I am back from a toy maker that moulds its own plastics. It wants a remote-controlled humanoid toy robot for children of six and up, and plans 100,000 a year.

The robot must cross hard floors and short carpet at 0.15 m/s or more, turn on the spot, and look as if it walks. Each arm rises under power with 50 g in the hand, at least 60° forward from hanging, within 1 s. It then stays up without draining the cell. Head and elbows may be set by hand, but must stay where the child leaves them.

One hand holds things up to 40 mm across. The other fires the buyer's foam darts, whose shank is 7.2 mm, at one every 1.2 s or faster. It must not throw a nail or pencil that a child pushes in. The robot plays songs and answers a wave of the hand. The remote gives at least 20 direct commands across a living room and runs on AA cells.

Limits: 420 mm tall, and 1.7 kg with remote and cells. The robot runs on the single 3.7 V, 1,000 mAh lithium cell of 42 x 30 x 8 mm that the buyer uses in its other toys, for 20 minutes of hard play. It charges overnight from a Micro-B lead, whose plug body measures up to 10.6 x 8.5 mm. It is used indoors and dry. EN 71-1 and EN IEC 62115 apply.

Children will twist the driven arms and lean on the robot with 50 N. Neither may break it.

The factory cost should stay under 18 US dollars, boxed. The buyer's moulds can take two side cores at most. Its people assemble at benches with electric screwdrivers and have no jigs for setting gears.

**Design reasoning**

**What the play asks of the structure**

I take robot and remote as 1.3 kg, or 13 N. With a child leaning on it, 63 N can come on one foot. A 50 g load held near the palm sits up to about 145 mm from the shoulder's axis, which asks 0.05 × 9.81 × 0.145 = 0.07 N m. With the arm's own weight I estimate 0.16 N m, and 0.03 more for greased journals.

**Seeming to walk**

True walking means carrying the body over one foot. With the feet 120 mm apart, that takes 13 N × 60 mm = 0.78 N m at a hip, about four times what an arm needs, and at both hips. The cost aim rules that out, so the robot rolls on wheels in its soles, and driving one foot ahead of the other swings the legs.

Each foot has its own brushed 130-size motor, so opposite directions turn the robot on the spot. Four stages of 3:1 give 81:1. At 10,000 rpm the 30 mm wheels turn at 123 rpm, or 0.19 m/s. The axle gets 0.7 mN m × 81 × 0.7 = 0.04 N m, which is 2.7 N of push per foot.

Each leg swings ±12° on a 6 mm steel hip axle. An acetal link 14 mm behind it forms a parallelogram that keeps the sole flat. A rocker of glass-filled nylon joins the thighs, so one leg goes back as the other advances and the trunk cannot fold forward. If one leg takes everything, the hip axle sees 63 N × 18.4 mm = 1,160 N mm, or 55 MPa on its 21 mm³.

The ankle stands 24 mm ahead of the wheel axle and 56 mm behind the front rollers, so the axle takes 70% of the load, 44 N. It pushes up on the gear cover, which therefore has a screw behind each axle bearing and one ahead of the motor.

**Arms that stay up and give way**

An all-spur train could let the arm sink when the current stops. A worm has a lead angle of about 5.7° here, below the friction angle of 8.5° at a coefficient of 0.15, so it should hold. It costs efficiency: I reckon with 31% through the whole train.

Worm, 4:1 and 3.6:1 make 432:1. A 130-size motor would give only 0.7 mN m × 432 × 0.31 = 0.09 N m, too little. The 260 size gives 1.6 mN m and so 0.21 N m, at 112°/s.

For the twisting child, the last gear drives its hub through face teeth under a 37 N spring. I estimate that they slip at 0.41 to 0.49 N m.

Both trains share one case in the chest, which saves a second pair of mouldings. At 0.49 N m the last gear, 14.4 mm in pitch radius, presses the halves apart with 34 N. Screws therefore lie above and below each pair of output bearings.

**Firing air, not objects**

A spring-driven striker is simplest, but it would throw a nail as readily as a dart. Here a piston drives air through a grating with 1 mm slots, and no moving part enters the barrel. The 12 mm cylinder and 22.6 mm of stroke give about 2.5 cm³.

A partly toothed gear draws the plunger and lets it go once a turn. The spring reaches about 5 N at a radius of 6.4 mm, or 0.032 N m, and 0.036 with the piston cup's friction. A third 130 motor through 150:1 gives 0.045 N m and a turn in 0.9 s. The barrel narrows to 6.9 mm and so grips the 7.2 mm dart.

**Hands, elbows and neck**

The right hand is a sprung claw. Its spring gives 7.7 N at 10 mm from the pivot, so about 1.4 N at the tips. With friction of 0.3, two jaws hold 0.8 N against the 0.5 N of the payload. Three sprung prongs round the muzzle make the left hand.

The elbow clicks every 15° through 105°. Its spring presses 28 N on teeth at 9.1 mm mean radius with flanks near 44°. That holds 0.24 N m before friction, while the payload asks 0.06 N m plus the forearm's weight. A squeezed silicone O-ring holds the head.

**Mouldings for this buyer**

At this volume the plastic pieces that the buyer makes are injection moulded. Shells are ABS, mostly 1.8 to 2.2 mm thick, and gear cases 1.6 mm. Gears, wheels and clutches are acetal, which runs on steel pins and in plain bores, so there are no ball bearings. Windows are polycarbonate.

Bodies split through their axes or square to them, so bearings open straight from the mould. Only prongs, ankle blocks, claw frame and elbow cap need side cores, two at most. Dowels line up the gear-case halves, and the shafts lie in moulded seats, so nobody has to set the gears' centres. One cluster gear serves eight places from a single tool.

**Cell, signals and leads**

Radio would need a transceiver and its approval. Infrared needs a lamp in the remote and a receiver behind the visor, and one room is range enough, so cost decides for it. Two hooded sensors behind the chest lens see a waving hand, and a 28 mm speaker in the back plays the songs.

The 1,000 mAh cell feeds an estimated 2.4 A with all motors at rated torque: 25 minutes. Charging at 0.26 A takes four to five hours. Each motor's bridge limits it to 1 A. The charging window is 11.6 x 9.3 mm for a plug of 10.6 x 8.5, and the cell's bay 45 x 32 x 9.2 mm.

Leads run through neck, hips, legs and the left shoulder's hollow journal. Each foot's lead ends in a plug 7.3 mm across its corners, which passes the 8 mm holes on its way.

**Building it, and opening it again**

Feet, gearbox, launcher, arms and head are closed and can be tried as units. Speaker, power board and the gearbox with both arms go into the torso's back, then head and waist, and the front closes over them with the main board. Pelvis, legs and feet follow.

Shoulder trim is split like the torso and cemented half to each shell, so it does not lock the torso shut. Both battery doors have a captive screw.

**Check against the brief**

- Speed on hard floors: met, 0.19 m/s at rated motor speed against 0.15. Turning and walking look: to be tested. The front rollers do not steer, so they must slip sideways in a turn. The two wheels fixed on each axle must scrub as well. Whether 2.7 N a foot is enough for both has to be worked out.
- Short carpet: to be tested. The sole clears the floor by only 3 mm. If it drags, wheels and rollers must be larger.
- Arm lift: angle met, 74°. Time to be tested: I calculate 0.66 s, but the margin is thin, 0.21 against 0.19 N m. The arm's real weight and friction must go into that sum before release.
- Arm held without current, head and elbow holding: to be tested.
- 40 mm objects: met, the tips open to about 52 mm. The claw has no drive, so the child must open it.
- Dart rate: missed. The launcher cycles in 0.9 s, but the barrel holds one dart, and the child must load the next by hand. Before release the hand needs several barrels, loaded from the front, that come before the grating in turn, unless the buyer decides that loading by hand is enough. They must be light: 10 g more in the hand takes 0.014 of the 0.02 N m that the arm has to spare. How they are turned and sealed against the grating has still to be worked out, and the model has a single barrel. Throwing the dart by air, and refusal of nails and pencils: to be tested.
- Commands: met, 22 keys for the 20 asked. AA cells: met, two. Range, songs and hand wave: to be tested.
- Height: met, 377 mm to the crown of the 420 allowed; a raised hand stays below 400 mm. Mass: met on the estimate of 1.3 kg against 1.7.
- 3.7 V supply, cell size, charging plug and overnight charge: met. Play time: 25 minutes estimated, to be tested.
- Indoor, dry use: met. There are no seals against water, so it must stay dry.
- 50 N lean: to be tested. I expect the gear cover to lift about 0.3 mm if the wheels stall under it. That changes the 10 mm gear centres by under 0.01 mm, but if the cover cracks or stays bent, it needs ribs over the axle.
- Twisted arm: to be tested. The gearbox parting may open about 0.14 mm as the clutch slips. Should teeth or case give first, the clutch needs a softer spring; the arm asks only 0.19 N m.
- EN 71-1 and EN IEC 62115: to be tested.
- Two side cores: met. Assembly without gear jigs: met. With through bores the three worms would have to be pressed on to a measured depth. Their bores are therefore closed at one end, 6.3 mm deep for the arms' motors and 4.4 mm for the launcher's, and the motor's shaft stops them. The launcher's worm is black, so that nobody mixes up the two kinds.
- 18 dollars: not costed. Parts, moulding, labour and box must be priced before the moulds are ordered. Rolling feet, brushed motors, plain bearings, infrared, the shared gearbox and the common cluster gear serve it.

design.py (build123d, millimetres) builds the pieces and their assembly, and ends with product, the parts list, where each made piece names the folder of its shop programs. Its other words: bodies: what moves as one, the first standing still; joins: how the copies of a body hold; joints: a tree, each at 0 in the pose drawn; stops: copies that meet at the end of a range; loops: pins that close a linkage; couples: gears, screws, belts and cables; followers: pushed along until they touch; rolls: how it runs on the floor; springs: their two ends; cables: drawn only; order: each copy with the way it comes from, and how far; show: about six seconds of the product at work; along: threaded on before the wire is fixed; beside: lies by the product; bends: pressed aside as the other moves; yearly: how many are made in a year; spec: the ratings, loads, sizes and flows of such a product; drives: what moves each axis; tools: tool points with their payload. Part 1 of 5:

FILE: design.py
"""Airbot: an infrared remote-controlled toy robot, 380 mm high, that glides on wheels in its soles, lifts both arms and fires darts."""
import math
from bisect import bisect
from functools import cache
from itertools import accumulate

from build123d import *


# Mouldings. Every piece is drawn with its mould's pull along Z; trunk and head have X across, Y up and Z forward.
WALL = 2
TRUNK_WALL = 2.2
CASE_WALL = 1.6
DRAFT = 0.7
CEMENT_GAP = 0.12
GROOVE_WIDTH, GROOVE_DEPTH = 1.1, 0.6
SCREW_D, SCREW_PILOT, SCREW_CLEAR = 2.6, 2.05, 2.8  # tapping screws
POST_D, WELL_D, WELL_BORE, WELL_FLOOR = 5.2, 8.4, 5.6, 2
WELL_NEST, LEAD_IN = 1.2, 0.3  # each post's tip sits this deep in its well
SEAT_FLOAT = 0.3  # one round seat and one slot line two halves up; in the others post and screw may stray so far each way
CORNER_R, SHUT_OFF = 0.8, 4  # inside corners between walls; the lean of faces on which steel shuts on steel
GATE_ROOM = 0.6  # left free before the vestige of a pin gate
DOWEL_D = 2.4  # moulded on one half of each gear case
DOOR_THICK, DOOR_GAP, DOOR_TONGUE, DOOR_CUP_D, DOOR_SEAT, INSERT_DEPTH = 1.8, 0.25, (10, 2.3, 1.3), 8.2, 2.2, 4.1  # battery doors
PEG_D, PEG_HOLE = 3, 3.1
HOSE_D = 4.5

# Head, about the middle of the helmet
HEAD_HEIGHT, HELMET_R = 323, 52
NECK_R, NECK_FOOT = 29, -49.2
NECK_JOURNAL_R, NECK_FLANGE_R, NECK_FLANGE_TOP = 11, 14, -52.85  # the flange under the deck keeps a greased O-ring squeezed by 12 to 21 %
NECK_RING = (24, 1.8)  # bore, cord; silicone of 50 Shore A
NECK_GATE = 12  # a flat pad under the flange takes the gate
NECK_LUG, NECK_LUG_DEPTH, NECK_SWING = 21, 6, 30
VISOR_OUTLINE = [(0, -35.7), (25, -31.5), (42, -21), (47, -1), (41, 13), (27, 23.5), (16, 13.7)]
BROW_OUTLINE = [(17, 12), (29, 23), (25, 34), (17, 25), (9, 19.5)]
STRAP_OUTLINE = [(30, 4), (54, 4), (52.5, 18), (47, 30), (30, 36)]
STRAP_DEPTH = 11
HELMET_VENTS = [[(27, 41), (24, 35)], [(33, 36), (31, 30)], [(39, 29.5), (37, 24)]]
VISOR_WALL, VISOR_SIDE = 1.6, [(-26.3, 12), (-41, 43.5), (-41, 60), (31.8, 60), (19, 12)]  # its edge seen from the side: height, depth
VISOR_LIP = (45, -1, 25)  # on the window's edge, which is rounded where it cuts the helmet at a flat angle
EYE_AT, EYE_SIZE, EYE_CORNER, EYE_DOT, EYE_PITCH = (22.5, -7), 26, 8, 1.6, 2.7
EYE_HOLE = EYE_DOT + 0.1  # in the mask: room for the light pipes at both ends of the row
EYE_PATTERN = [".XX.XX.", ".XXXXXX", ".XX.XX.", "XXX.XX.", "XXX.XX."]
EYE_POSTS, EYE_BOARD_AT, EYE_BOARD = [(0, 2), (0, -9)], 27, (56, 26)
RECEIVER_AT, RECEIVER_NOTCH = (0, -26), (8, -13.5)  # it looks forward under mask and diffuser, through the visor, whose dye passes infrared
CHIN_HOLE = (0, -40.5)
HEAD_SCREWS, HEAD_POSTS = [(22, 36), (-22, 36), (16, -40), (-16, -40)], 14
EAR_AT, EAR_R, EAR_FACE = -13, 15.5, 58.5
CREST_TILT = 20
CREST_OUTLINE = [(8, -37), (16, -29), (23, -8), (23, 14), (15, 36)]
CREST_CROWN_R, CREST_CROWN_AT = 35, (0, -2, 21)
CREST_LINE = [(14, -22), (9, -13), (14, -3), (9, 8), (11, 24)]
CREST_BADGE = [(5, -34), (10, -28), (6, -20.5)]

# Torso, in heights above the floor. Rows: height, left, right, back, front, fullness, parting
CHEST_ROWS = [(186, -20, 20, -20, 22, 2.2, 0), (196, -39, 39, -32, 36, 2.2, 0), (211, -56, 56, -40, 44, 2.3, 0), (234, -68, 68, -44, 50, 2.4, 0),
              (255, -68, 68, -43, 48, 2.4, 0), (268, -62, 62, -38, 42, 2.5, 0), (286, -54, 54, -32, 35, 2.6, 0)]
CHEST_TOP = (15, "y")
POD_AT, POD_TILT = (88, 272), 35
POD_ROWS = [(-40, -25, 32, -29, 29, 2.3, 0), (-1, -26, 36, -32, 32, 2.3, 0), (15, -23, 33, -30, 30, 2.3, 0), (28, -21, 26, -26, 26, 2.3, 0), (45, -21, 19, -22, 22, 2.2, 0)]
POD_ENDS = dict(start=(24, "dome"), end=(17, "dome"))
ARM_OPENING = [(99, 232), (99.5, 259), (125, 297), (150, 297), (150, 232)]
LAND, ARM_LAND_WAY, CAP_LIP = 0.45, Vector(-1, 0.4, 0), (114, 281, 18)  # its inner edges are broken, on pod and cap
CAP_EDGE = [(60, 316), (68, 304), (71, 296), (77, 290), (89, 283), (95, 274), (96.5, 260)]
CAP_THICK, CAP_LINE = 1.3, [(115, 312), (109, 302), (101, 296)]
NECK_DECK = 272.6
NECK_RECESS = [(31, NECK_DECK), (32, 279), (42, 289), (42, 300)]
COLLAR_OUTLINE = [(0, 245), (16, 247.5), (25.5, 255), (30.3, 267), (30.3, 272)]
LENS_OUTLINE = [(0, 223), (24, 226.5), (44, 234), (44, 241.5), (24, 234), (0, 230.5)]
BADGE_AT, BEZEL_SIZE, EMBLEM_SIZE, BEZEL_FACE = 235.5, (13.5, 14.8), (9, 10.7), 53
BELLY_LINES = [[(-51, 213), (-45.5, 216), (-33, 207), (-15.5, 200), (0, 198.5), (15.5, 200), (33, 207), (45.5, 216), (51, 213)], [(-29, 198), (-14, 211), (14, 211), (29, 198)]]
CHEST_SOCKET, CHEST_SOCKET_ANGLE = (49.5, 206.5), -30
TORSO_SCREWS, TORSO_POSTS = [(51, 222), (92, 297), (83, 247)], 13  # and their mirror images
PACK, PACK_BACK = (-42, 42, 214, 269), 49  # the pack on the back: left, right, bottom, top
CELL_SIZE, CELL_AT = (42, 30, 8), (17.2, 241.5)
BATTERY_DOOR = (22.9, 220.2, 267, 6, 262)  # half width, tongue's end, other end, corner, screw
SPEAKER_AT = (-25, 251.5)
POWER_BOARD_AT, POWER_BOARD = (-23, 227), (30, 19)
MAIN_BOARD_AT, MAIN_BOARD, MAIN_POSTS = (0, 237, 27), (76, 42), (33.5, 16.5)
SENSOR_AT, SENSOR_TURN, SENSOR_PITCH, HOOD_HEIGHT, HOOD_LEAN = (23.5, 230.2), 8.3, 5.6, 15.8, 10.5  # a gesture sensor behind each wing of the lens

# Waist and pelvis
WAIST_FLAT, WAIST_R, WAIST_CORE_R = 9.5, 28, 27
WAIST_SPAN, WAIST_RIBS = (169.6, 197.6), (176, 184, 191.5)
WAIST_PLATE = 12.5
WAIST_NECK_R, WAIST_FLANGE_R, PELVIS_DECK, TORSO_DECK, DECK_THICK = 22.5, 25.5, 172.6, 195, 1.9  # a deck of each shell lies in a groove of the waist, all round
PELVIS_ROWS = [(118, -28, 28, -24, 26, 2.5, 0), (135, -32.5, 32.5, -28, 31, 2.5, 0), (150, -36, 36, -32, 35, 2.5, 0), (166, -42, 42, -34, 37, 2.5, 0),
               (175, -46, 46, -31, 32, 2.5, 0), (182, -43, 43, -25, 25, 2.4, 0), (187, -33, 33, -17, 17, 2.3, 0)]
PELVIS_BOTTOM = (15, "dome")
BUCKLE_OUTLINE = [(0, 152), (19, 161), (19, 175.5)]
BUCKLE_INSET = [(0, 157.5), (13, 163.5), (13, 169)]
BUCKLE_FACE, BUCKLE_PEG = 40.5, (0, 166)
STUD_AT, STUD_R = (20.5, 149), 6.5
GROIN_LINE = [(11, 155), (12, 140), (10, 127)]
BELT_LINE = [(24, 177), (26.5, 171), (24.5, 165), (20.5, 162)]
PELVIS_SCREWS, PELVIS_POSTS = [(13, 133), (17, 163)], 18  # and their mirror images
HIP_HEIGHT, HIP_DISC_R, HIP_SWING = 150, 19, 12
HIP_AXLE_D, LINK_ROD_D, LINK_PIN_D, LINK_OFFSET, ROCKER_OFFSET = 6, 5, 4, 14, 12
PIVOT_PLAY, HIP_BOSS_D, HIP_WIRE, PLUG_HOLE = 0.06, 9.6, -11.5, 8  # the plug of the foot's lead is 7.3 across its corners
ROCKER_THICK, ROCKER_OUTLINE = 3.5, [(0, 8), (20, 6), (36, 3.4), (41.5, 1.9)]
ROCKER_REACH, HIP_DISC_FOOT, HIP_DISC_FACE, HIP_DISC_LEAN = 45, 26.5, 41.6, 13

# Legs: X runs backward, Y up and Z outward from the seam
LEG_X, ANKLE_HEIGHT, ANKLE_PIN_D = 60, 66, 4
SHIN_ROWS = [(58, -36, 36, -38, 38, 3, 0), (80, -36, 36, -36, 36, 3, 0), (98, -34, 34, -32.5, 32.5, 3, 0), (114, -31, 31, -29, 29, 3, 0)]
SHIN_TOP, SHIN_HEM = (5, "flat"), 59
THIGH_ROWS = [(104, -23, 23, -21, 25, 2.8, 0), (128, -25, 25, -22.5, 25.5, 2.8, 0), (150, -25, 25, -16.8, 21.5, 2.8, 0), (177, -23, 23, -9.5, 15, 2.8, 0)]
THIGH_TOP = (20, "z")
SHIN_PLATE = [(0, 60), (18, 61), (24, 82), (22, 100), (18, 111), (0, 112)]
KNEE_AT, KNEE_INSET, KNEE_RIM = 103, [(0, -5.8), (14, -5.3), (14, 5.3), (0, 5.8)], 2
LEG_PADS = {"thigh": (150, 14, 25, 13), "shin": (81, 16, 42, 9)}  # height, radius, top, lean
LEG_SCREWS = [(-24, 77, -16), (25, 92, -14), (-12, 122, -7), (0, 169, 0)]  # with the tips of their posts
LINK_Z, LINK_HUB, LEG_SPRING_X, LEG_SPRING_SEATS = -6, 4.3, 4, (116, 133.5)

# Feet: X across, Y backward, Z up
SOLE_UNDER, SOLE_TOP, SHOE_WALL = 3, 5, 1.7
FOOT_ROWS = [(-84, -44, 44, -10, 31, 4, SOLE_TOP), (-58, -47, 47, -10, 37, 4, SOLE_TOP), (-32, -48, 48, -10, 42, 4, SOLE_TOP), (0, -47, 47, -10, 44, 4, SOLE_TOP), (54, -43, 43, -10, 41, 4, SOLE_TOP)]
FOOT_ENDS = dict(start=(40, "z"), end=(26, "z"), draft=7)
FOOT_COLLAR, FOOT_DECK = (37, 39, 30), 50  # half width, half length, corner
BAND_THICK, BAND_GAP, BAND_INNER = 1.4, 0.25, (38.5, 61, -17.5)  # the oval that it leaves free: half width, half length, middle
BAND_EDGE = [(-95, 20), (-66, 22), (-57, 27), (-50, 9), (-36, 8), (-20, 21), (-6, 26), (-4, 60)]
ANKLE_BLOCK, ANKLE_TOP, ANKLE_CHEEK = (33, 28, 25), 58, (10.6, 13.2)
ANKLE_SCREWS, ANKLE_WIRE, FOOT_SOCKET = [(21, 0), (-21, 0)], (0, -13), (7.4, 6)
SOLE_SCREWS, SOLE_WELL = [(0, -72), (33, -36), (-33, -36), (14, 43), (-14, 43)], 24
WHEEL_R, WHEEL_X, WHEEL_WIDTH, WHEEL_HUB_R, WHEEL_SPIGOT, AXLE_Y = 15, 24.5, 8, 12, 2.8, 24
ROLLER_R, ROLLER_X, ROLLER_WIDTH, ROLLER_Y = 10, 16.5, 7, -56
GEAR_COVER_SCREWS, GEAR_COVER_DOWELS = [(-19, 33), (21, 37), (10, -27)], [(16, -25.3), (-18, 13)]  # the robot stands on the cover, so a screw lies behind each bearing of the axle

# Gears
MODULE, COARSE_MODULE, SHIFT, BACKLASH = 0.5, 0.8, 0.3, 0.14
PINION, WHEEL, SHOULDER_WHEEL, OUTPUT_WHEEL, SECTOR_WHEEL, SECTOR, SECTOR_KEPT = 10, 30, 40, 36, 50, 16, 7  # teeth
GEAR_FACE, SHAFT_GEAR_FACE, CLUSTER_LENGTH, GEAR_STEP = 3, 3.2, 6.8, 3.3
PIN_D, HEX_SHAFT, BORE_FLOOR = 2, 3, 1.3  # pinions and wheels are pressed on until the shaft meets the floor of their bore
SPIGOT_D, SPIGOT_BORE = 5.4, 5.65  # the hexagon shafts run on round spigots of their acetal gears and wheels
WORM_D, WORM_LENGTH, WORM_OFFSET = 6.2, 10, 10
MOTOR_130, MOTOR_260 = (20.1, 15.1, 25, 9), (24.2, 18.3, 27, 11.5)  # across, over the flats, can, shaft

# Shoulder drives
SHOULDER_HEIGHT, SHOULDER_X = 269, 106
SHOULDER_RANGE = (-38, 74)  # from the upper arm hanging plumb; at the lower end the hand clears the thigh however the elbow is set
HOME_AT, HOME_CAM = -30, 37  # the cam's middle and half its width: the home switch is closed below 7 degrees, so the controller always knows which way home lies
JOURNAL_R, JOURNAL_END, JOURNAL_RIBS = 9, 75, (76.5, 89.4)
WORM_X, OUTPUT_X, CLUTCH_TEETH, CLUTCH_HEX = 15, 62.5, 12, 9
OUTPUT_SCREWS = [(way * x, y) for x, y in ((75.5, 243), (69, 290)) for way in (1, -1)]  # the last stage's teeth press the halves apart, so a screw lies below and above its bearings
GEARBOX_SCREWS, GEARBOX_OWN_SCREWS, GEARBOX_DOWELS = [(52, 240), (-52, 240)], [(0, 240), (0, 212), *OUTPUT_SCREWS], [(42, 238), (-42, 238)]
GEARBOX_FLANGE = [(26.5, 198.6), (26.5, 228), (56, 233), (60, 242.5), (70.5, 243), (73.5, 240), (78.5, 240), (78.5, 244.5), (75, 250), (75, 262),
                  (72.5, 293), (66, 293), (59, 287.5), (57, 280.5), (42, 280.5), (41, 266), (28, 266), (24, 264.5)]

# Arms. Upper arm: X along the shoulder's axis. Forearm: X from the elbow to the hand, Z the elbow's axis
BALL_R, UPPER_R, UPPER_LENGTH, UPPER_CRANK, UPPER_END = 17, 15, 55, 43, 38
UPPER_SCREWS, UPPER_SOCKETS, UPPER_LINE = (-1, 18), (17, 20), 34.5  # along the tube
KNUCKLE_SCREW, KNUCKLE_WEBS = (29.2, 10.3), (24.4, 28.6)  # a third screw beside the knuckle's hexagon, which lies in two webs and the end wall
ELBOW_ROLL, ELBOW_RANGE, ELBOW_CLICKS, KNUCKLE_HEX = 60, 105, 24, 11
BARREL = [(6.3, 30), (35, 32.7), (68, 28.3)]  # along the forearm, radius
BARREL_TAIL, WRIST, WRIST_R, CUFF_R, CUFF_BORE = -8.5, 71, 24.6, 28.8, 23
BARREL_LINE = [(57, 24), (58, 8), (57, -8), (51, -18), (40, -23), (30, -24)]
BARREL_SOCKET = 27
FOREARM_SCREWS, RIGHT_FOREARM_SCREWS, RIGHT_FOREARM_POSTS = [(34, -22.5), (54, 25)], [(34, -22.5), (56, 21)], 7
CUFF_BEAD_R, CAP_BEAD_R = 26.12, 27.25  # the cuff snaps over a ridge of the forearm's cover, the elbow cap over one of both halves, so that the forearm can be opened
CAP_HOOK_R, CAP_HOOK_WIDTH, CAP_LEDGE = 26.95, 24, 3.4  # opposite its slot the elbow cap has a square hook, 0.6 deep, which a blade pries off
POSE = {"left": (73, 45), "right": (-22, 105)}  # shoulder, elbow

# Launcher
SECTOR_AT, LAUNCHER_MOTOR_Z, PLUNGER = (41, 12), -15, (39, 60.2)
PLUNGER_SEAT = PLUNGER[1] - 1.6  # the floor of the spring's pocket
STROKE = 23.6  # its room: the sector lets the plunger go 1 mm before the end
# The plunger's cup drives 2.5 cm3 of air from a cylinder in the palm, through a grating, into the barrel. Nothing solid enters the barrel, so a nail or a stick is not thrown.
PISTON_X, CUP_HEIGHT, CYLINDER_BORE, CYLINDER_SPAN, GRATING, GRATING_SLOT = 87.1, 2.3, 12, (-8.7, 18.6), 1.3, 1
THRUST_D, SECTOR_THRUST, TALL_GEAR_THRUST = 5.4, 8, 16.8  # each gear's gated face runs on a boss, so far from the parting
LAUNCHER_EAR, LAUNCHER_SCREWS, LAUNCHER_DOWELS = 2.9, [(45, -22), (62, 21)], [(28, 23.3), (57, -22.3)]
MOTOR_SCREW, MOTOR_WASHER = (38, -10), (3.2, 9, 0.8)  # a screw and a wide washer hold the motor down in its cradle, under the plunger's way
LAUNCHER_FLANGE = [(6.1, -21), (24, -21), (29, -26.5), (60, -26), (66, -19), (66, 22), (63, 25.6), (56, 28.8), (51, 28.8), (46, 27), (25.5, 27), (24, 18), (24, 11.5), (13.5, 8), (13.5, -11.5), (6.1, -12)]

# Hands: Z forward from the wrist plate
PALM_R, MUZZLE, DART_BORE = 22.4, 33, 6.9  # the barrel grips the last 13 mm of a foam dart whose shank is 7.2 across
PRONG_PIVOT, PRONG_PIN_D, PRONG_SWING = (15.5, 9), 3, 25
PRONG_PIN_LENGTH = 20  # both ends stay in their saddles wherever the prong lies in its slot
PRONG_ROWS = [(-2, -5.5, 5.5, -5, 6.7, 2.6, 0), (8, -6.2, 6.2, -5, 8.2, 2.6, 0), (16, -8.2, 8.2, -5, 10.3, 2.6, 0), (32, -8, 8, -5, 9.8, 2.6, 0), (46, -6.2, 6.2, -5, 7.4, 2.4, 0), (57, -4, 4, -5, 4.6, 2.2, 0)]
CLAW_PIVOT, CLAW_SWING, DOME_R = (15.5, 14), 28, 18
FINGER_WIDTH, FINGER_ROOT, FINGER_KNUCKLE = 14, 6.9, (12, 24)
FINGERS = {"long": [(0, 8.5), (9, 4.5), (15, 11), (19, 24), (17, 38), (8, 51), (-7, 58), (-25, 57), (-26, 51), (-9, 49), (2, 43), (6, 33), (5.5, 22)],
           "short": [(0, 8.5), (9, 4.5), (15, 11), (19, 24), (17, 36), (10, 47), (-1, 56), (-4.3, 51), (3, 42), (6, 33), (5.5, 22)]}

# Remote: X across, Y along it, Z toward its keys
REMOTE_AT = (181, -175)
REMOTE_OUTLINE = [(12, 0), (21, 5), (35, 49), (29.5, 68), (30, 94), (37, 112), (31, 148), (13, 159)]
REMOTE_FRONT, REMOTE_BACK, REMOTE_WALL = 9, 18.3, 1.8
FACEPLATE = [(0, 33), (18.5, 39), (22.5, 103), (28, 113), (24.5, 137.5), (6, 150), (5.5, 154)]
TAIL_PLATE = [(0, 30.5), (16, 35.5), (11, 6)]
KEY_ROWS = (93, 80, 67)
REMOTE_SCREWS, REMOTE_POSTS = [(21, 144), (11, 11)], [(0, 105), (0, 34)]
REMOTE_BAY, REMOTE_DOOR = (15.2, 26, 83), (17, 20.5, 97, 4, 91.3)
KEY_TRAVEL, KEY_SKIRT, MAT_THICK, PILL, MAT_RIBS = 0.9, 2.1, 1.15, (2.5, 0.5), [(16, 29.5), (19, 102.3), (13, 145.2)]
# AA cells are 49.2 to 50.5 long. In the bay of 57.2 they squeeze the conical spring by 2.9 to 4.2 mm, to 4.4 to 6.3 N
AA_LENGTH, PLUS_BUTTON, CONTACT_SPRING_FREE = 50.3, 1.3, 9.6


# ---------------------------------------------------------------- lofted bodies

def section(x, y0, y1, z0, z1, n, mid, slope, side):
    """The outline across X at x: y0 to y1 wide at height mid, z0 to z1 high. n: 2 an ellipse, 3 full, 6 nearly square. Both halves lean in from mid by slope, the draft."""
    y, half, edges = (y0 + y1) / 2, (y1 - y0) / 2, []
    for high in (z1 - mid, z0 - mid):
        lean = min(slope * abs(high), 0.6 * half)
        turns = [k * math.pi / 200 for k in range(201)]
        rise = [abs(math.sin(t)) ** (2 / n) if 0 < k < 200 else 0 for k, t in enumerate(turns)]
        fine = [Vector(x, y + (half - lean * r) * math.copysign(abs(math.cos(t)) ** (2 / n), math.cos(t)), mid + high * r) for t, r in zip(turns, rise)]
        run = [0, *accumulate((b - a).length for a, b in zip(fine, fine[1:]))]
        spots = [(bisect(run, s := run[-1] * k / 12) - 1, s) for k in range(1, 12)]
        points = [fine[0], *(fine[i] + (fine[i + 1] - fine[i]) * ((s - run[i]) / (run[i + 1] - run[i])) for i, s in spots), fine[-1]]
        ways = [Vector(0, -lean, way * high).normalized() * (run[-1] / 12) for way in (1, -1)]
        edges.append(Edge.make_spline(points, ways, parameters=list(range(13)), scale=False))
    return Wire([edges[side < 0], Edge.make_line((x, y0, mid), (x, y1, mid))] if side else edges)


def eased(rows, x):
    """The row at x, on a smooth curve through the given ones, and the rate at which each of its sizes changes there."""
    k = min(max(bisect([r[0] for r in rows], x) - 1, 0), len(rows) - 2)
    a, b, before, after = rows[k], rows[k + 1], rows[max(k - 1, 0)], rows[min(k + 2, len(rows) - 1)]
    h = b[0] - a[0]
    t, row, rates = (x - a[0]) / h, [], []
    for u, v, earlier, later in zip(a, b, before, after):
        p, q = h * (v - earlier) / (b[0] - before[0]), h * (later - u) / (after[0] - a[0])
        c2, c3 = 3 * (v - u) - 2 * p - q, 2 * (u - v) + p + q
        row.append(u + p * t + c2 * t * t + c3 * t ** 3)
        rates.append((p + 2 * c2 * t + 3 * c3 * t * t) / h)
    return row, rates


def station(rows, x, wall, ends):
    """The section at x, a wall further in, and drawn together near a closed end."""
    (_, *sides, n, mid), rates = eased(rows, x)
    y0, y1, z0, z1 = (size + way * wall * math.hypot(1, rate) for size, rate, way in zip(sides, rates[1:], (1, -1, 1, -1)))
    for tip, depth, how in ends:
        f = math.sqrt(1 - (1 - min(abs(x - tip) / depth, 1)) ** 2)
        fy, fz = {"dome": (f, f), "y": (1, f), "z": (f, 1 - (1 - f) ** 4 * 1.3), "flat": (1, 1)}[how]
        y, edge = (y0 + y1) / 2, depth * (1 - f) * (how == "flat")
        y0, y1, z0, z1 = y + (y0 - y) * fy + edge, y + (y1 - y) * fy - edge, mid + (z0 - mid) * fz + edge, mid + (z1 - mid) * fz - edge
    return x, y0, y1, z0, z1, n, mid


def body(rows, wall=0.0, start=None, end=None, side=0, draft=1.5, at=Plane.XY, count=40):
    """A smooth solid along X through rows (x, y0, y1, z0, z1, n, mid). start, end: (depth, "dome", "y", "z" or "flat") closes that end; None leaves it open.
    With wall: the room inside (a negative wall: a skin outside). side: 1 or -1 gives what lies above or below mid; a room then reaches 1 past it."""
    ends, span = [], []
    for row, how, way in ((rows[0], start, 1), (rows[-1], end, -1)):
        if how:
            ends.append((row[0] + way * wall, max(how[0] - wall, 1), how[1]))
        span.append(ends[-1][0] + way * 0.006 * ends[-1][1] if how else row[0] - way * bool(wall))
    fine = [station(rows, span[0] + (span[1] - span[0]) * (1 - math.cos(k * math.pi / 600)) / 2, wall, ends) for k in range(601)]
    run = [0, *accumulate(math.hypot(b[0] - a[0], max(abs(v - u) for u, v in zip(a[1:5], b[1:5]))) for a, b in zip(fine, fine[1:]))]
    wires = []
    for k in range(count):
        s = run[-1] * k / (count - 1)
        i = min(bisect(run, s), 600)
        a, b = fine[i - 1], fine[i]
        *sizes, mid = (u + (v - u) * (s - run[i - 1]) / (run[i] - run[i - 1]) for u, v in zip(a, b))
        steep = min(math.hypot(1, max(abs(b[1] - a[1]), abs(b[2] - a[2])) / (b[0] - a[0])), 3)
        wires.append(at * section(*sizes, mid - side * bool(wall), math.tan(math.radians(draft)) * steep, side))
    return Solid.make_loft(wires)


# ---------------------------------------------------------------- features

UPRIGHT = Plane((0, 0, 0), (0, 1, 0), (0, 0, 1))
BASE = (Align.CENTER, Align.CENTER, Align.MIN)
SLOPE = math.tan(math.radians(DRAFT))


def polar(r, degrees):
    return Vector(r * math.cos(math.radians(degrees)), r * math.sin(math.radians(degrees)), 0)


def both(points):
    """One side's points, followed by their mirror images in reverse."""
    return [*points, *((-x, y) for x, y in reversed(points) if x)]


def outline(points, corner=0.0, grow=0.0):
    """A face through the corners, its sides moved outward by grow. corner: their radius, or one for each; where the sides are short it is less."""
    spots, count = [Vector(p) for p in points], len(points)
    radii = corner if isinstance(corner, list) else [corner] * count
    if sum(spots[k - 1].cross(spots[k]).Z for k in range(count)) < 0:
        spots, radii = spots[::-1], radii[::-1]
    ways = [(spots[(k + 1) % count] - spots[k]).normalized() for k in range(count)]
    outward = [Vector(w.Y, -w.X) for w in ways]
    spots = [spots[k] + (outward[k - 1] + outward[k]) * (grow / (1 + ways[k - 1].dot(ways[k]))) for k in range(count)]
    sides = [(spots[(k + 1) % count] - spots[k]).length for k in range(count)]
    turns = [math.acos(max(-1, min(1, ways[k - 1].dot(ways[k])))) for k in range(count)]
    wanted = [r * math.tan(turn / 2) for r, turn in zip(radii, turns)]
    share = [min(1, 0.96 * sides[k] / (wanted[k] + wanted[(k + 1) % count] + 1e-9)) for k in range(count)]
    cuts = [wanted[k] * min(share[k - 1], share[k]) for k in range(count)]
    edges = []
    for k, spot in enumerate(spots):
        if cuts[k] > 1e-3:
            edges.append(Edge.make_tangent_arc(spot - ways[k - 1] * cuts[k], ways[k - 1], spot + ways[k] * cuts[k]))
        edges.append(Edge.make_line(spot + ways[k] * cuts[k], spots[(k + 1) % count] - ways[k] * cuts[(k + 1) % count]))
    return Face(Wire(edges))


def rounded_rectangle(x0, x1, y0, y1, corner=0.0):
    return outline([(x0, y0), (x1, y0), (x1, y1), (x0, y1)], corner)


def oval(x, y, half_x, half_y):
    return Pos(x, y) * Face(Wire.make_ellipse(half_x, half_y))


def slab(face, z0, z1, taper=0.0):
    """The face, extruded from z0 to z1; it narrows on the way by taper degrees."""
    with BuildPart() as part:
        extrude(Pos(0, 0, z0) * face, amount=abs(z1 - z0), dir=(0, 0, math.copysign(1, z1 - z0)), taper=taper)
    return part.solid()


def block(x0, x1, y0, y1, z0, z1, draft=DRAFT):
    """A box of these sizes at z0 that widens toward z1 by the draft (narrows, if that is negative)."""
    high, more = abs(z1 - z0), abs(z1 - z0) * math.tan(math.radians(draft))
    (x0, x1), (y0, y1), way = sorted((x0, x1)), sorted((y0, y1)), math.copysign(1, z1 - z0)
    place = Plane((x0, y1 if way > 0 else y0, z0), (1, 0, 0), (0, -way, 0))
    return Solid.make_wedge(x1 - x0, high, y1 - y0, -more, -more, x1 - x0 + more, y1 - y0 + more, place)


def rod(d, start, end, d_end=None):
    """A cylinder, or a cone, from point to point."""
    run = Vector(end) - Vector(start)
    place = Plane(start, z_dir=run)
    return Solid.make_cone(d / 2, d_end / 2, run.length, place) if d_end and d_end != d else Solid.make_cylinder(d / 2, run.length, place)


def peg(x, y, d, z0, z1, draft=DRAFT):
    """A round boss or hole along Z, d across at z0, that widens toward z1 by the draft."""
    return rod(d, (x, y, z0), (x, y, z1), d + 2 * abs(z1 - z0) * math.tan(math.radians(draft)))


def turned(profile, axis=Axis.Z, corner=0.0):
    """A solid of revolution through (radius, place along the axis)."""
    plane = Plane.XZ if axis == Axis.Z else Plane.XY if axis == Axis.Y else Plane.YX
    return Solid.revolve(plane * outline(profile, corner), 360, axis)


def stadium(profile, corners=0.0, flat=WAIST_FLAT):
    """The profile (radius, height), drawn round Y: two half turns with a flat between them, which reaches so far each way along X."""
    face = Plane.ZY * outline(profile, corners)
    with BuildPart() as ring:
        for side in (face, face.mirror(Plane.XY)):
            extrude(Pos(-flat, 0) * side, amount=2 * flat, dir=(1, 0, 0))
        for way in (1, -1):
            add(Pos(way * flat, 0) * Solid.revolve(face, 180, Axis((0, 0, 0), (0, way, 0))))
    return ring.solid()


def ball(r, axis=Plane.XY):
    return Solid.make_sphere(r, axis)


def edges_at(solid, z, on=True):
    """The edges that lie level at z; with on=False, all the others."""
    return [edge for edge in solid.edges() if on == all(abs((edge @ t).Z - z) < 1e-3 for t in (0, 0.5, 1))]


def rounded_at(solid, z, r):
    """The solid with its edges at z rounded; r may be 0."""
    return solid.fillet(r, edges_at(solid, z)) if r else solid


def edge_near(solid, point):
    return min(solid.edges(), key=lambda edge: (edge @ 0.5 - Vector(point)).length)


def coved(solid, z, side):
    """The solid with a cove round its foot, which runs out in a floor at z; it stands toward side."""
    low, high, z = solid.bounding_box().min, solid.bounding_box().max, z - side * 0.03
    stand = (solid + block(low.X - 2, high.X + 2, low.Y - 2, high.Y + 2, z, z - side * 0.4, 0)).solid()
    floor = max(stand.faces().filter_by(lambda face: abs(face.center().Z - z) < 1e-3), key=lambda face: face.area)
    return stand.fillet(CORNER_R, floor.inner_wires()[0].edges())


def half(solid, side, wall=0.0):
    """What lies on that side of the parting; a room reaches 1 past it."""
    return solid & block(-400, 400, -400, 400, -side * bool(wall), side * 200, 0)


def score(lines, z0, z1, smooth=True):
    """Blades along lines, which cut panel lines."""
    blades = []
    for points in lines:
        if smooth and len(points) > 2:
            path, count = Edge.make_spline([Vector(p) for p in points]), 4 * len(points)
            left, right = (Edge.make_spline([path @ (k / count) + (path % (k / count)).cross(Vector(0, 0, way * GROOVE_WIDTH / 2)) for k in range(count + 1)]) for way in (1, -1))
            rim = Wire([left, Edge.make_line(left @ 1, right @ 1), right, Edge.make_line(right @ 0, left @ 0)])
        else:
            rim = Wire.make_polygon(points, close=False).offset_2d(GROOVE_WIDTH / 2)
        blades.append(slab(Face(rim), z0, z1))
    return blades


def tips(places, top):
    """Places that don't name their own tip have it at top."""
    return [(*place, top)[:3] for place in places]


def posts(places, top, root):
    """Screw posts, with their tips at top. They are cored all along, so that no lump stands behind the wall."""
    tubes, r, pilot = [], POST_D / 2, SCREW_PILOT / 2 + 0.025
    for x, y, tip in tips(places, top):
        long, way = abs(root - tip), math.copysign(1, root - tip)
        profile = [(pilot + LEAD_IN, 0), (r - LEAD_IN, 0), (r, LEAD_IN), (r + (long - LEAD_IN) * SLOPE, long), (pilot - (long - LEAD_IN) * 0.0096, long), (pilot, LEAD_IN)]
        tubes.append(Pos(x, y, tip) * turned([(across, way * along) for across, along in profile]))
    return tubes


def pilots(places, top, bottom, d=SCREW_PILOT + 0.05):
    return [peg(x, y, d, top, bottom, -0.55) for x, y in places]


def post_seat(x, y, tip, way, play=0.0, slot=None):
    """The socket for a post's tip, with play all round, or drawn out to a slot toward a point; the well's root lies along way."""
    r = POST_D / 2 + 0.04 + play
    profile = [(0, 0), (r, 0), (r + 0.02, way * (LEAD_IN - WELL_NEST)), (r + 0.02 + 2 * LEAD_IN, -way * (WELL_NEST + LEAD_IN)), (0, -way * (WELL_NEST + LEAD_IN))]
    if not slot:
        return Pos(x, y, tip) * turned(profile)
    return Plane((x, y, tip), (slot[0] - x, slot[1] - y, 0), (0, 0, 1)) * stadium(profile, flat=SEAT_FLOAT).rotate(Axis.X, 90)


def wells(places, top, root, draft=DRAFT):
    """The tubes in which screws lie sunk; each takes the tip of its post at top. The first fits its post, the furthest from it has a slot that points to it, and the others have play."""
    tubes, (first, *others) = [], tips(places, top)
    furthest = max(others, key=lambda place: math.dist(place[:2], first[:2]))
    for place in (first, *others):
        (x, y, tip), way = place, math.copysign(1, root - place[2])
        seat = post_seat(x, y, tip, way, 0 if place in (first, furthest) else SEAT_FLOAT, first if place == furthest else None)
        tubes.append(peg(x, y, WELL_D, tip - way * WELL_NEST, root, draft) - seat)
    return tubes


def well_bores(places, top, root):
    """All screws but the first can follow their posts."""
    bores = []
    for k, (x, y, tip) in enumerate(tips(places, top)):
        way = math.copysign(1, root - tip)
        bores.append(peg(x, y, WELL_BORE, tip + way * WELL_FLOOR, root) + peg(x, y, SCREW_D + 2 * SEAT_FLOAT if k else SCREW_CLEAR, tip - way * 0.5, tip + way * (WELL_FLOOR + 1), 0))
    return bores


def dowels(places, z):
    """Pins that stand on the parting face of a gear case, at z."""
    r = DOWEL_D / 2
    return [Pos(x, y, z) * turned([(0, -0.5), (r, -0.5), (r, CASE_WALL), (r - LEAD_IN, CASE_WALL + LEAD_IN), (0, CASE_WALL + LEAD_IN)]) for x, y in places]


def dowel_holes(places):
    """A round hole, and a slot that points to it."""
    (x0, y0), (x1, y1) = places
    with BuildSketch() as slot, Locations((x1, y1)):
        SlotCenterToCenter(2 * SEAT_FLOAT, DOWEL_D + 0.03, rotation=math.degrees(math.atan2(y1 - y0, x1 - x0)))
    return [peg(x0, y0, DOWEL_D + 0.03, -1, CASE_WALL + 1, 0), slab(slot.face(), -1, CASE_WALL + 1)]


def mouth_cone(d, z, way, x=0.0, y=0.0):
    """The lead-in of a bore that opens at z and runs along way x Z."""
    return rod(d + 4 * LEAD_IN, (x, y, z - way * LEAD_IN), (x, y, z + way * 2 * LEAD_IN), d - 2 * LEAD_IN)


def door_seat(door, x, back, wall):
    """The rebate in which a battery door lies flush, and the pocket for the cup of its screw; with wall, what they take from the room inside."""
    (wide, y0, y1, corner, screw), grow = door, DOOR_GAP + wall
    rebate = slab(rounded_rectangle(x - wide - grow, x + wide + grow, y0 - grow, y1 + grow, corner + grow), DOOR_THICK + wall - back, -back - 5, -1)
    return rebate + peg(x, screw, DOOR_CUP_D + 0.4 + 2 * wall, INSERT_DEPTH + wall - back, -back - 1, 1)


def insert_boss(door, x, back):
    return peg(x, door[4], 7.2, INSERT_DEPTH + 6.6 - back, INSERT_DEPTH + 0.5 - back)


def insert_hole(door, x, back):
    return peg(x, door[4], 3.5, INSERT_DEPTH + 5.1 - back, INSERT_DEPTH - 0.5 - back, 0)


def tongue_slot(door, x, back):
    wide, long, _ = DOOR_TONGUE
    return block(x - wide / 2 - 0.3, x + wide / 2 + 0.3, door[1] - long - 0.5, door[1] + 3, DOOR_THICK - 0.05 - back, 5 - back)


def door_cup(door):
    return peg(0, door[4], 5.4, DOOR_THICK - DOOR_SEAT, 3, 1)


def door_plate(door):
    """Z points outward from its inner face. A tongue hooks under the shell at one end; at the other a screw lies sunk in a cup, captive in its washer."""
    (wide, y0, y1, corner, screw), (across, long, thick) = door, DOOR_TONGUE
    with BuildPart() as plate:
        extrude(rounded_rectangle(-wide, wide, y0, y1, corner), amount=DOOR_THICK, dir=(0, 0, 1), taper=3)
        add([block(-across / 2, across / 2, y0 - long, y0 + 2.6, 0, -thick, -1), peg(0, screw, DOOR_CUP_D, 0, DOOR_THICK + 0.5 - INSERT_DEPTH, -1)])
        add([door_cup(door), peg(0, screw, 2.7, -3, 1, 0)], mode=Mode.SUBTRACT)
    return plate.part


def mirrored(places):
    return [(way * x, y) for x, y in places for way in (1, -1)]


def socket(at, way, height=7):
    """The cone in which a hose ends."""
    return rod(12, Vector(at) - Vector(way) * 2, Vector(at) + Vector(way) * height, 7.2)


def socket_bore(at, way, height=7):
    return rod(HOSE_D + 0.1, Vector(at) - Vector(way) * 3, Vector(at) + Vector(way) * (height + 2))


def button(r, height, skirt, lean, wall=0.0):
    """A round, crowned cover with its top at height and a skirt that flares by lean degrees; with wall, the room under it."""
    top, flare = height - wall, math.tan(math.radians(lean))
    with BuildPart() as cover:
        with BuildSketch(Plane.XZ) as section:
            with BuildLine():
                crown = TangentArc((0, top), (r - wall, top - 1.5), tangent=(1, 0))
                Polyline(crown @ 1, (r - wall + (top - 1.5 + skirt + wall) * flare, -skirt - wall), (0, -skirt - wall), crown @ 0)
            make_face()
            fillet(section.vertices().sort_by_distance((r - wall, top - 1.5, 0))[0], max(2.4 - wall, 0.6))
        revolve(axis=Axis.Z)
    return cover.solid()


# ---------------------------------------------------------------- gears and their cases

def hex_bar(across, z0, z1, taper=0.0):
    """Its corners lie on X."""
    return slab(outline([tuple(polar(across / math.sqrt(3), 60 * k))[:2] for k in range(6)]), z0, z1, taper)


def teeth(module, count, shift, kept=None):
    """An involute gear of 20 degrees with a tooth on +X; kept: only so many teeth, counted from there."""
    pitch, pressure = module * count / 2, math.radians(20)
    base, root, tip = pitch * math.cos(pressure), pitch - module * (1.25 - shift), pitch + module * (1 + shift) - 0.1 * module * (shift > 0)
    involute = lambda a: math.tan(a) - a
    thick = (math.pi / 2 + 2 * shift * math.tan(pressure) - BACKLASH / 2) / count + involute(pressure)
    start = max(base, root)
    flank = [(r, math.degrees(thick - involute(math.acos(min(base / r, 1))))) for r in (start + (tip - start) * k / 2 for k in range(3))]
    edges, foot = [], flank[0][1]
    for k in range(kept or count):
        at = 360 * k / count
        up, down = [polar(r, at - a) for r, a in flank], [polar(r, at + a) for r, a in reversed(flank)]
        last = 360 * (k + 1) / count if k + 1 < (kept or count) else 360
        edges += [Edge.make_three_point_arc(*up), Edge.make_line(up[-1], down[0]), Edge.make_three_point_arc(*down)]
        edges.append(Edge.make_three_point_arc(polar(root, at + foot), polar(root, (at + last) / 2), polar(root, last - foot)))
        if start > root:
            edges += [Edge.make_line(polar(root, at - foot), up[0]), Edge.make_line(down[-1], polar(root, at + foot))]
    return Face(Wire(edges))


def meshed(turn, count, other, toward):
    """The turn of a gear with other teeth, which lies toward that angle from one that has count teeth and stands at turn."""
    return toward + 180 - 180 / other - (turn - toward) * count / other


def face_teeth(count, r0, r1, z0, z1):
    """Ratchet teeth that stand on a face at z0, one on +X."""
    sunk = z0 - math.copysign(0.2, z1 - z0)

    def profile(r):
        pitch = 2 * math.pi * r / count
        return Wire.make_polygon([(r, -0.41 * pitch, sunk), (r, -0.41 * pitch, z0), (r, -0.06 * pitch, z1), (r, 0.06 * pitch, z1), (r, 0.41 * pitch, z0), (r, 0.41 * pitch, sunk)])

    tooth = Solid.make_loft([profile(r0), profile(r1)], True)
    return [tooth.rotate(Axis.Z, 360 * k / count) for k in range(count)]


def plain_gear(module, count, shift, width, bore, spigot=0.0):
    with BuildPart() as gear:
        extrude(teeth(module, count, shift), amount=width, dir=(0, 0, 1))
        if spigot:
            add(peg(0, 0, SPIGOT_D, width + spigot, width - 1, 0.55))
        add(bore, mode=Mode.SUBTRACT)
    return gear.part


def hex_bore(mouth, floor):
    """For a press fit on a hexagon shaft."""
    way = math.copysign(1, floor - mouth)
    return [hex_bar(HEX_SHAFT - 0.06, mouth - way, floor), mouth_cone(HEX_SHAFT + 0.3, mouth, way)]


def make_motor_pinion():
    depth = FOOT_MOTOR_X + MOTOR_130[3] - FOOT_GEAR_X
    with BuildPart() as pinion:
        extrude(teeth(MODULE, PINION, SHIFT), amount=5, dir=(0, 0, 1))
        add(peg(0, 0, 3.9, depth + BORE_FLOOR, 4, 0.55))
        add([peg(0, 0, PIN_D - 0.05, -1, depth, 0), mouth_cone(PIN_D - 0.05, 0, 1)], mode=Mode.SUBTRACT)
    return pinion.part


def make_shaft_gear():
    """The wheel's spigot butts against its own."""
    length = WHEEL_X - WHEEL_SPIGOT - FOOT_GEAR_X - 3 * GEAR_STEP
    return plain_gear(MODULE, WHEEL, -SHIFT, SHAFT_GEAR_FACE, hex_bore(length, -1), length - SHAFT_GEAR_FACE)


def make_shoulder_gear():
    return plain_gear(MODULE, SHOULDER_WHEEL, -SHIFT, SHAFT_GEAR_FACE, hex_bore(SHAFT_GEAR_FACE + 4.3, BORE_FLOOR), 4.3)


def make_shoulder_pinion():
    depth = SHAFT_SPAN[1] - OUTPUT_X + 1
    lead = turned([(0, -1), (2, -1), (1.95, 2.4), (1.35, 3), (0, 3)])
    return plain_gear(COARSE_MODULE, PINION, SHIFT, 5.5, [hex_bar(HEX_SHAFT - 0.06, 2, depth), lead], depth + BORE_FLOOR - 5.5)


def make_cluster_gear():
    with BuildPart() as gear:
        extrude(teeth(MODULE, WHEEL, -SHIFT), amount=GEAR_FACE, dir=(0, 0, 1))
        extrude(teeth(MODULE, PINION, SHIFT), amount=CLUSTER_LENGTH, dir=(0, 0, 1))
        Hole(PIN_D / 2 + 0.08)
    return gear.part


def case_cells(cells, side, wall):
    """The rooms of a gearbox on one side of its parting, each grown by wall: a "box" (x0, x1, y0, y1, above, below),
    a "drum" along X (x0, x1, y, r) or a "pot" along Z (x, y, r, above, below). Those of motors and gears have round corners; the small ones guide square parts and pins."""
    rooms, past = [], 0 if wall >= CASE_WALL else -side
    for kind, *size in cells:
        depth = size[3] if kind == "drum" else size[-2 if side > 0 else -1]
        floor = side * (depth + wall)
        if not depth:
            continue
        if kind == "box":
            room = block(size[0] - wall, size[1] + wall, size[2] - wall, size[3] + wall, floor, past)
        elif kind == "pot":
            room = peg(size[0], size[1], 2 * (size[2] + wall), floor, past, DRAFT if size[2] + wall > 2 else 0)
        else:
            x0, x1, y, r = size
            barrel = Solid.make_cylinder(r + wall, x1 - x0 + 10, Plane((x0 - 5, y, 0), (0, 0, -side), (1, 0, 0)))
            room = barrel & block(x0 - wall, x1 + wall, y - r - 3, y + r + 3, floor + side * 0.5, past)
        large = size[2] > 3 if kind == "pot" else depth > 5
        rooms.append(room if not large else rounded_at(room, floor, CORNER_R + wall) if kind == "pot" else room.fillet(CORNER_R + wall, edges_at(room, past, False)))
    return rooms


def case_half(cells, flange, side):
    with BuildPart() as case:
        add(block(-300, 300, -300, 300, 0, side * CASE_WALL, 0))
        for skin in case_cells(cells, side, CASE_WALL):
            add(coved(skin, side * CASE_WALL, side))
        add(slab(flange, -side, side * 40), mode=Mode.INTERSECT)
        for room in case_cells(cells, side, 0):
            add(room, mode=Mode.SUBTRACT)
    return case.part


# ---------------------------------------------------------------- head

@cache
def helmet_form(wall, side):
    """Helmet, straps, neck and its journal, on one side of the parting; with wall, the room inside."""
    flange = NECK_FLANGE_TOP
    if wall:
        neck = [(0, -35), (NECK_R - wall, -35), (NECK_R - wall, NECK_FOOT + wall + 0.9), (NECK_JOURNAL_R - wall, NECK_FOOT + wall), (NECK_JOURNAL_R - wall, flange - 5), (0, flange - 5)]
    else:
        neck = [(0, -35), (NECK_R, -35), (NECK_R, NECK_FOOT + 0.9), (NECK_JOURNAL_R, NECK_FOOT), (NECK_JOURNAL_R, flange), (NECK_FLANGE_R, flange - 0.15), (NECK_FLANGE_R, flange - 2.2), (0, flange - 2.9)]
    strap = slab(outline(STRAP_OUTLINE, [0, 0, 40, 3.5 - wall, 0], -wall), -side * 2, side * (STRAP_DEPTH - wall), 5)
    globe = ball(HELMET_R - wall, Plane.ZX) & block(-60, 60, NECK_FOOT + 4, 60, -60, 60, 0)
    pad = [] if wall else [block(NECK_GATE - 1.3, NECK_GATE + 1.3, flange - 2.45, flange - 1, 0, side * 1.5, -DRAFT)]
    return half(globe + [turned(neck, Axis.Y), strap, strap.mirror(Plane.YZ), *pad], side, wall)


def visor_window():
    return slab(outline(both(VISOR_OUTLINE), [60, 50, 14, 26, 30, 0.6, 1.5, 1.5, 0.6, 30, 26, 14, 50]), 14, 60, -1)


def head_notches():
    """Holes on the parting for the pegs of the ears and the fin of the crest."""
    ears = [rod(PEG_HOLE + 1, (way * 45, EAR_AT, 0), (way * 56, EAR_AT, 0)) for way in (1, -1)]
    return [*ears, *(block(-1.1, 1.1, 46, 56, side * 14, 0) for side in (1, -1))]


def head_windows(side):
    if side > 0:
        return [visor_window(), peg(*CHIN_HOLE, 1.8, 26, 50, 0)]
    return well_bores(HEAD_SCREWS, HEAD_POSTS, -60)

def make_head_front():
    with BuildPart() as shell:
        add(helmet_form(0, 1))
        add(slab(outline(both(BROW_OUTLINE), 1), 20, 60, 1) & ball(HELMET_R + 1.3, Plane.ZX))  # brow
        add(helmet_form(WALL, 1) - [*posts(HEAD_SCREWS, HEAD_POSTS, 50), peg(*CHIN_HOLE, 6.4, 25.5, 40)], mode=Mode.SUBTRACT)
        add([*head_notches(), *head_windows(1), peg(*CHIN_HOLE, 4.1, 27, 25, 0)], mode=Mode.SUBTRACT)
        fillet(edge_near(shell.part, VISOR_LIP), 0.3)
        vents = score([*HELMET_VENTS, *([(-x, y) for x, y in line] for line in HELMET_VENTS)], 5, 60)
        add([blade - ball(HELMET_R - GROOVE_DEPTH, Plane.ZX) for blade in vents], mode=Mode.SUBTRACT)
    return shell.part


def make_head_back():
    with BuildPart() as shell:
        add(helmet_form(0, -1))
        add(helmet_form(WALL, -1) - wells(HEAD_SCREWS, HEAD_POSTS, -50), mode=Mode.SUBTRACT)
        add(wells(HEAD_SCREWS, HEAD_POSTS, -2))
        add([block(way * (NECK_FLANGE_R - 2), way * NECK_LUG, NECK_FLANGE_TOP - 2.1, NECK_FLANGE_TOP - 0.3, -NECK_LUG_DEPTH, 0, 0.55) for way in (1, -1)])  # stop lugs
        add([*head_notches(), *head_windows(-1)], mode=Mode.SUBTRACT)
    return shell.part


VISOR_R = HELMET_R - WALL - CEMENT_GAP
MASK_R = VISOR_R - VISOR_WALL - CEMENT_GAP
DIFFUSER_R = MASK_R - 1.2 - CEMENT_GAP


def eye_pads(grow, taper=0.0):
    (x, y), size = EYE_AT, EYE_SIZE / 2 + grow
    return [slab(rounded_rectangle(way * x - size, way * x + size, y - size, y + size, EYE_CORNER + grow), 20, 55, taper) for way in (1, -1)]


def eye_dots(d, draft):
    return [peg(way * EYE_AT[0] + (k - 3) * EYE_PITCH, EYE_AT[1] + (2 - row) * EYE_PITCH, d, 32, 55, draft)
            for way in (1, -1) for row, line in enumerate(EYE_PATTERN) for k, dot in enumerate(line) if dot == "X"]


def eye_plate():
    (x, notch), low, high = RECEIVER_NOTCH, EYE_AT[1] - 14.5, EYE_AT[1] + 14.5
    return slab(outline(both([(x - 2, notch), (x, low), (37.5, low), (37.5, high)]), [2, 1.5, 10, 10, 10, 10, 1.5, 2]), 15, 55, DRAFT)


def visor_side():
    return Plane.YZ * slab(outline(VISOR_SIDE), -60, 60)


def make_visor():
    with BuildPart() as visor:
        add(ball(VISOR_R, Plane.ZX) & visor_side())
        add(ball(VISOR_R - VISOR_WALL, Plane.ZX) - posts(EYE_POSTS, EYE_BOARD_AT + 1.6, 55), mode=Mode.SUBTRACT)
        add(eye_pads(0.1, -DRAFT), mode=Mode.SUBTRACT)
    return visor.part


def make_eye_mask():
    with BuildPart() as mask:
        add(ball(MASK_R, Plane.ZX) & eye_plate())
        add([pad & ball(VISOR_R + 0.2, Plane.ZX) for pad in eye_pads(0.15, DRAFT)])
        add([ball(MASK_R - 1.2, Plane.ZX), *eye_dots(EYE_HOLE, 0.55), *(peg(x, y, 5.9, 20, 55, 0) for x, y in EYE_POSTS)], mode=Mode.SUBTRACT)
    return mask.part


def make_eye_diffuser():
    """Light pipes stand on it, one in each hole of the mask."""
    with BuildPart() as diffuser:
        add(ball(DIFFUSER_R, Plane.ZX) & eye_plate())
        add(Compound(eye_dots(EYE_DOT - 0.05, -0.55)) & ball(VISOR_R + 0.4, Plane.ZX))
        add([ball(DIFFUSER_R - 1.2, Plane.ZX), *(peg(x, y, 5.9, 20, 55, 0) for x, y in EYE_POSTS)], mode=Mode.SUBTRACT)
    return diffuser.part


def ear_form(wall):
    return button(EAR_R - 0.8, EAR_FACE - 40, 2, 4, wall)


def ear_seat(more=0.0):
    return Pos(0, -EAR_AT, -40) * ball(HELMET_R + CEMENT_GAP + more, Plane.YZ)


def make_ear_pod():
    """Its origin lies 40 from the helmet's middle."""
    with BuildPart() as pod:
        add(ear_form(0))
        add([ear_form(1.6), ear_seat()], mode=Mode.SUBTRACT)
        add(peg(0, 0, PEG_D + 0.9, 8, EAR_FACE - 41, 0.55))
        add(peg(0, 0, 19, EAR_FACE - 41, 25, 0) - peg(0, 0, 17.4, 10, 26, 0), mode=Mode.SUBTRACT)  # ring
    return pod.part


def make_crest():
    with BuildPart() as crest:
        add(ball(HELMET_R + 2, Plane.YZ) & slab(outline(both(CREST_OUTLINE), 2), 25, 60, DRAFT))
        add(Pos(CREST_CROWN_AT) * ball(CREST_CROWN_R, Plane.YZ) & block(-21, 21, -25, 25, 46, 60, 0))
        add(ball(HELMET_R + CEMENT_GAP, Plane.YZ) - block(-0.9, 0.9, 6, 26, 45, 56), mode=Mode.SUBTRACT)
        under = ball(HELMET_R + 2 - GROOVE_DEPTH, Plane.YZ) + Pos(CREST_CROWN_AT) * ball(CREST_CROWN_R - GROOVE_DEPTH, Plane.YZ)
        badge = outline(both(CREST_BADGE), 1, GROOVE_WIDTH / 2) - outline(both(CREST_BADGE), 0.4, -GROOVE_WIDTH / 2)
        for blade in (slab(badge, 30, 60), *score([CREST_LINE, [(-x, y) for x, y in CREST_LINE]], 30, 60, False)):
            add(blade - under, mode=Mode.SUBTRACT)
    return crest.part


# ---------------------------------------------------------------- torso

POD_PLANE = Plane((*POD_AT, 0), polar(1, 90 - POD_TILT), (0, 0, 1))
BAY = (CELL_AT[0] - 22.5, CELL_AT[0] + 22.5, CELL_AT[1] - 16, CELL_AT[1] + 16)
BAY_FLOOR = PACK_BACK - DOOR_THICK - CELL_SIZE[2] - 1.2
TORSO_DOOR = (BATTERY_DOOR, CELL_AT[0], PACK_BACK)
POWER_POSTS = [(POWER_BOARD_AT[0] + way * 11, POWER_BOARD_AT[1] - 4.5) for way in (1, -1)]
POWER_BOARD_DEPTH = PACK_BACK - TRUNK_WALL - 6.6
MAIN_SCREWS = [(x * MAIN_POSTS[0], MAIN_BOARD_AT[1] + y * MAIN_POSTS[1]) for x in (1, -1) for y in (1, -1)]


@cache
def chest_form(wall, side):
    return body(CHEST_ROWS, wall, end=CHEST_TOP, side=side, at=UPRIGHT)


@cache
def pod_form(wall, side):
    return body(POD_ROWS, wall, side=side, at=POD_PLANE, **POD_ENDS)


def neck_recess(wall, side):
    return slab(outline(both(NECK_RECESS), 0, wall), -side * 2, side * 60, -DRAFT)


def cell_bay(wall):
    bay = slab(rounded_rectangle(BAY[0] - wall, BAY[1] + wall, BAY[2] - wall, BAY[3] + wall, 1 + wall), wall - BAY_FLOOR, -PACK_BACK - 5, -1)
    return rounded_at(bay, wall - BAY_FLOOR, CORNER_R + wall)


@cache
def torso_form(wall, side):
    """Chest, shoulder pods and back pack, on one side of the parting; with wall, the room inside."""
    form = chest_form(wall, side) + [pod_form(wall, side), pod_form(wall, side).mirror(Plane.YZ)]
    if side < 0:
        x0, x1, y0, y1 = PACK
        pack = slab(rounded_rectangle(x0 + wall, x1 - wall, y0 + wall, y1 - wall, 8 - wall), wall - PACK_BACK, -15, -2)
        form += rounded_at(pack, wall - PACK_BACK, wall / 2)
        form -= cell_bay(wall * 0.8) + door_seat(*TORSO_DOOR, wall * 0.8)
    return form - neck_recess(wall, side)


def waist_groove(height, below, above, play):
    """The profile of a groove, from the radius below it to that above; its flanks open by 4.5 degrees."""
    flank = lambda r: (DECK_THICK + play) / 2 + (r - WAIST_NECK_R) * math.tan(math.radians(4.5))
    neck = WAIST_NECK_R + (0 if play else 0.1)
    return [(below, height - flank(below)), (neck, height - flank(neck)), (neck, height + flank(neck)), (above, height + flank(above))]


def waist_deck(height, side):
    return block(-50, 50, height - 1.45, height + 1.45, 0, side * 45, 0.55)


def waist_opening(height, y0, y1):
    """The way of the waist through the shell whose deck lies at height."""
    below, above = (r + 0.3 for r in (WAIST_R, WAIST_FLANGE_R)[::1 if height == TORSO_DECK else -1])
    return stadium([(0, y0), (below, y0), *waist_groove(height, below, above, 0), (above, y1), (0, y1)])


def chest_sockets():
    return [((way * CHEST_SOCKET[0], CHEST_SOCKET[1], 0), polar(1, 90 + way * (CHEST_SOCKET_ANGLE - 90))) for way in (1, -1)]


def arm_opening(side):
    return slab(outline(ARM_OPENING), -side * 0.5, side * 40, -4)


def arm_lands(side):
    """The opening cuts the pod's wall at a flat angle. These take the feather edge off square, as far as LAND into the wall."""
    sides = (pod_form(TRUNK_WALL - LAND, side) & arm_opening(side)).faces().filter_by(lambda face: face.normal_at().X < -0.5)
    left = [Solid.extrude(face.translate(-ARM_LAND_WAY), 2.5 * ARM_LAND_WAY) for face in sides]
    return [*left, *(cut.mirror(Plane.YZ) for cut in left)]


def torso_notches():
    journals = [rod(2 * JOURNAL_R + 0.2, (way * 74, SHOULDER_HEIGHT, 0), (way * 92, SHOULDER_HEIGHT, 0)) for way in (1, -1)]
    neck = rod(2 * NECK_JOURNAL_R + 0.4, (0, NECK_DECK - 4, 0), (0, NECK_DECK + 2, 0))
    return [*journals, neck, waist_opening(TORSO_DECK, 180, 199), *(socket_bore(*s) for s in chest_sockets())]


def torso_windows(side):
    arms = [arm_opening(side), arm_opening(side).mirror(Plane.YZ)]
    if side > 0:
        return [*arms, slab(outline(both(LENS_OUTLINE), 0, -2.3), 30, 60, -SHUT_OFF)]
    (x, y), (px, py), usb = SPEAKER_AT, POWER_BOARD_AT, POWER_BOARD_AT[1] + USB_AT[1]
    grille = [peg(*tuple(Vector(x, y) + polar(r, k * 360 / n))[:2], 3, 3 - PACK_BACK, -PACK_BACK - 1, 0) for r, n in ((0, 1), (5.2, 7), (10, 14)) for k in range(n)]
    ports = [block(px - USB_WINDOW[0] / 2, px + USB_WINDOW[0] / 2, usb - USB_WINDOW[1] / 2, usb + USB_WINDOW[1] / 2, 3 - PACK_BACK, -PACK_BACK - 1, 0), block(px - 4.5, px + 4.5, py + 2.3, py + 6.7, 3 - PACK_BACK, -PACK_BACK - 1, 0)]
    lead = block(BAY[0] + 0.8, BAY[0] + 13, CELL_AT[1] - 5, CELL_AT[1] + 15, 3 - BAY_FLOOR, -BAY_FLOOR - 1, 0)
    gap = block(CELL_AT[0] - 3, CELL_AT[0] + 3, BAY[3] - 1, BATTERY_DOOR[4], INSERT_DEPTH - PACK_BACK, -PACK_BACK - 1)  # the pocket of the door's screw is open to the bay
    return [*arms, *well_bores(mirrored(TORSO_SCREWS), TORSO_POSTS, -60), *well_bores(GEARBOX_SCREWS, -CASE_WALL, -60), *grille, *ports, lead, gap, insert_hole(*TORSO_DOOR)]


def torso_ribs(side):
    """Bearing ribs for the arms."""
    return [block(way * x, way * (x + 1.6), SHOULDER_HEIGHT - 13, SHOULDER_HEIGHT + 13, 0, side * 40, 0.55) for x in JOURNAL_RIBS for way in (1, -1)]


def collar_face(grow):
    return outline(both(COLLAR_OUTLINE), [60, 12, 16, 30, 0, 0, 30, 16, 12], grow)


def lens_face(grow):
    return outline(both(LENS_OUTLINE), [90, 120, 0.6, 0.6, 110, 80, 110, 0.6, 0.6, 120], grow)


def make_torso_front():
    screws = mirrored(TORSO_SCREWS)
    with BuildPart() as shell:
        add(torso_form(0, 1) + [half(socket(*s), 1) for s in chest_sockets()])
        add([slab(collar_face(0.15), 25, 60) - chest_form(0.7, 1), slab(lens_face(0.15), 25, 60) - chest_form(1.2, 1)], mode=Mode.SUBTRACT)
        lines = score(BELLY_LINES[:1], 8, 60)[0] + score(BELLY_LINES[1:], 8, 60, False)
        add(lines - chest_form(GROOVE_DEPTH, 1), mode=Mode.SUBTRACT)
        add(torso_form(TRUNK_WALL, 1) - [*torso_ribs(1), waist_deck(TORSO_DECK, 1), *posts(screws, TORSO_POSTS, 60), *posts(MAIN_SCREWS, MAIN_BOARD_AT[2] + 1.6, 60)], mode=Mode.SUBTRACT)
        add([*torso_notches(), *torso_windows(1)], mode=Mode.SUBTRACT)
        for land in arm_lands(1):
            add(land, mode=Mode.SUBTRACT)
    return shell.part
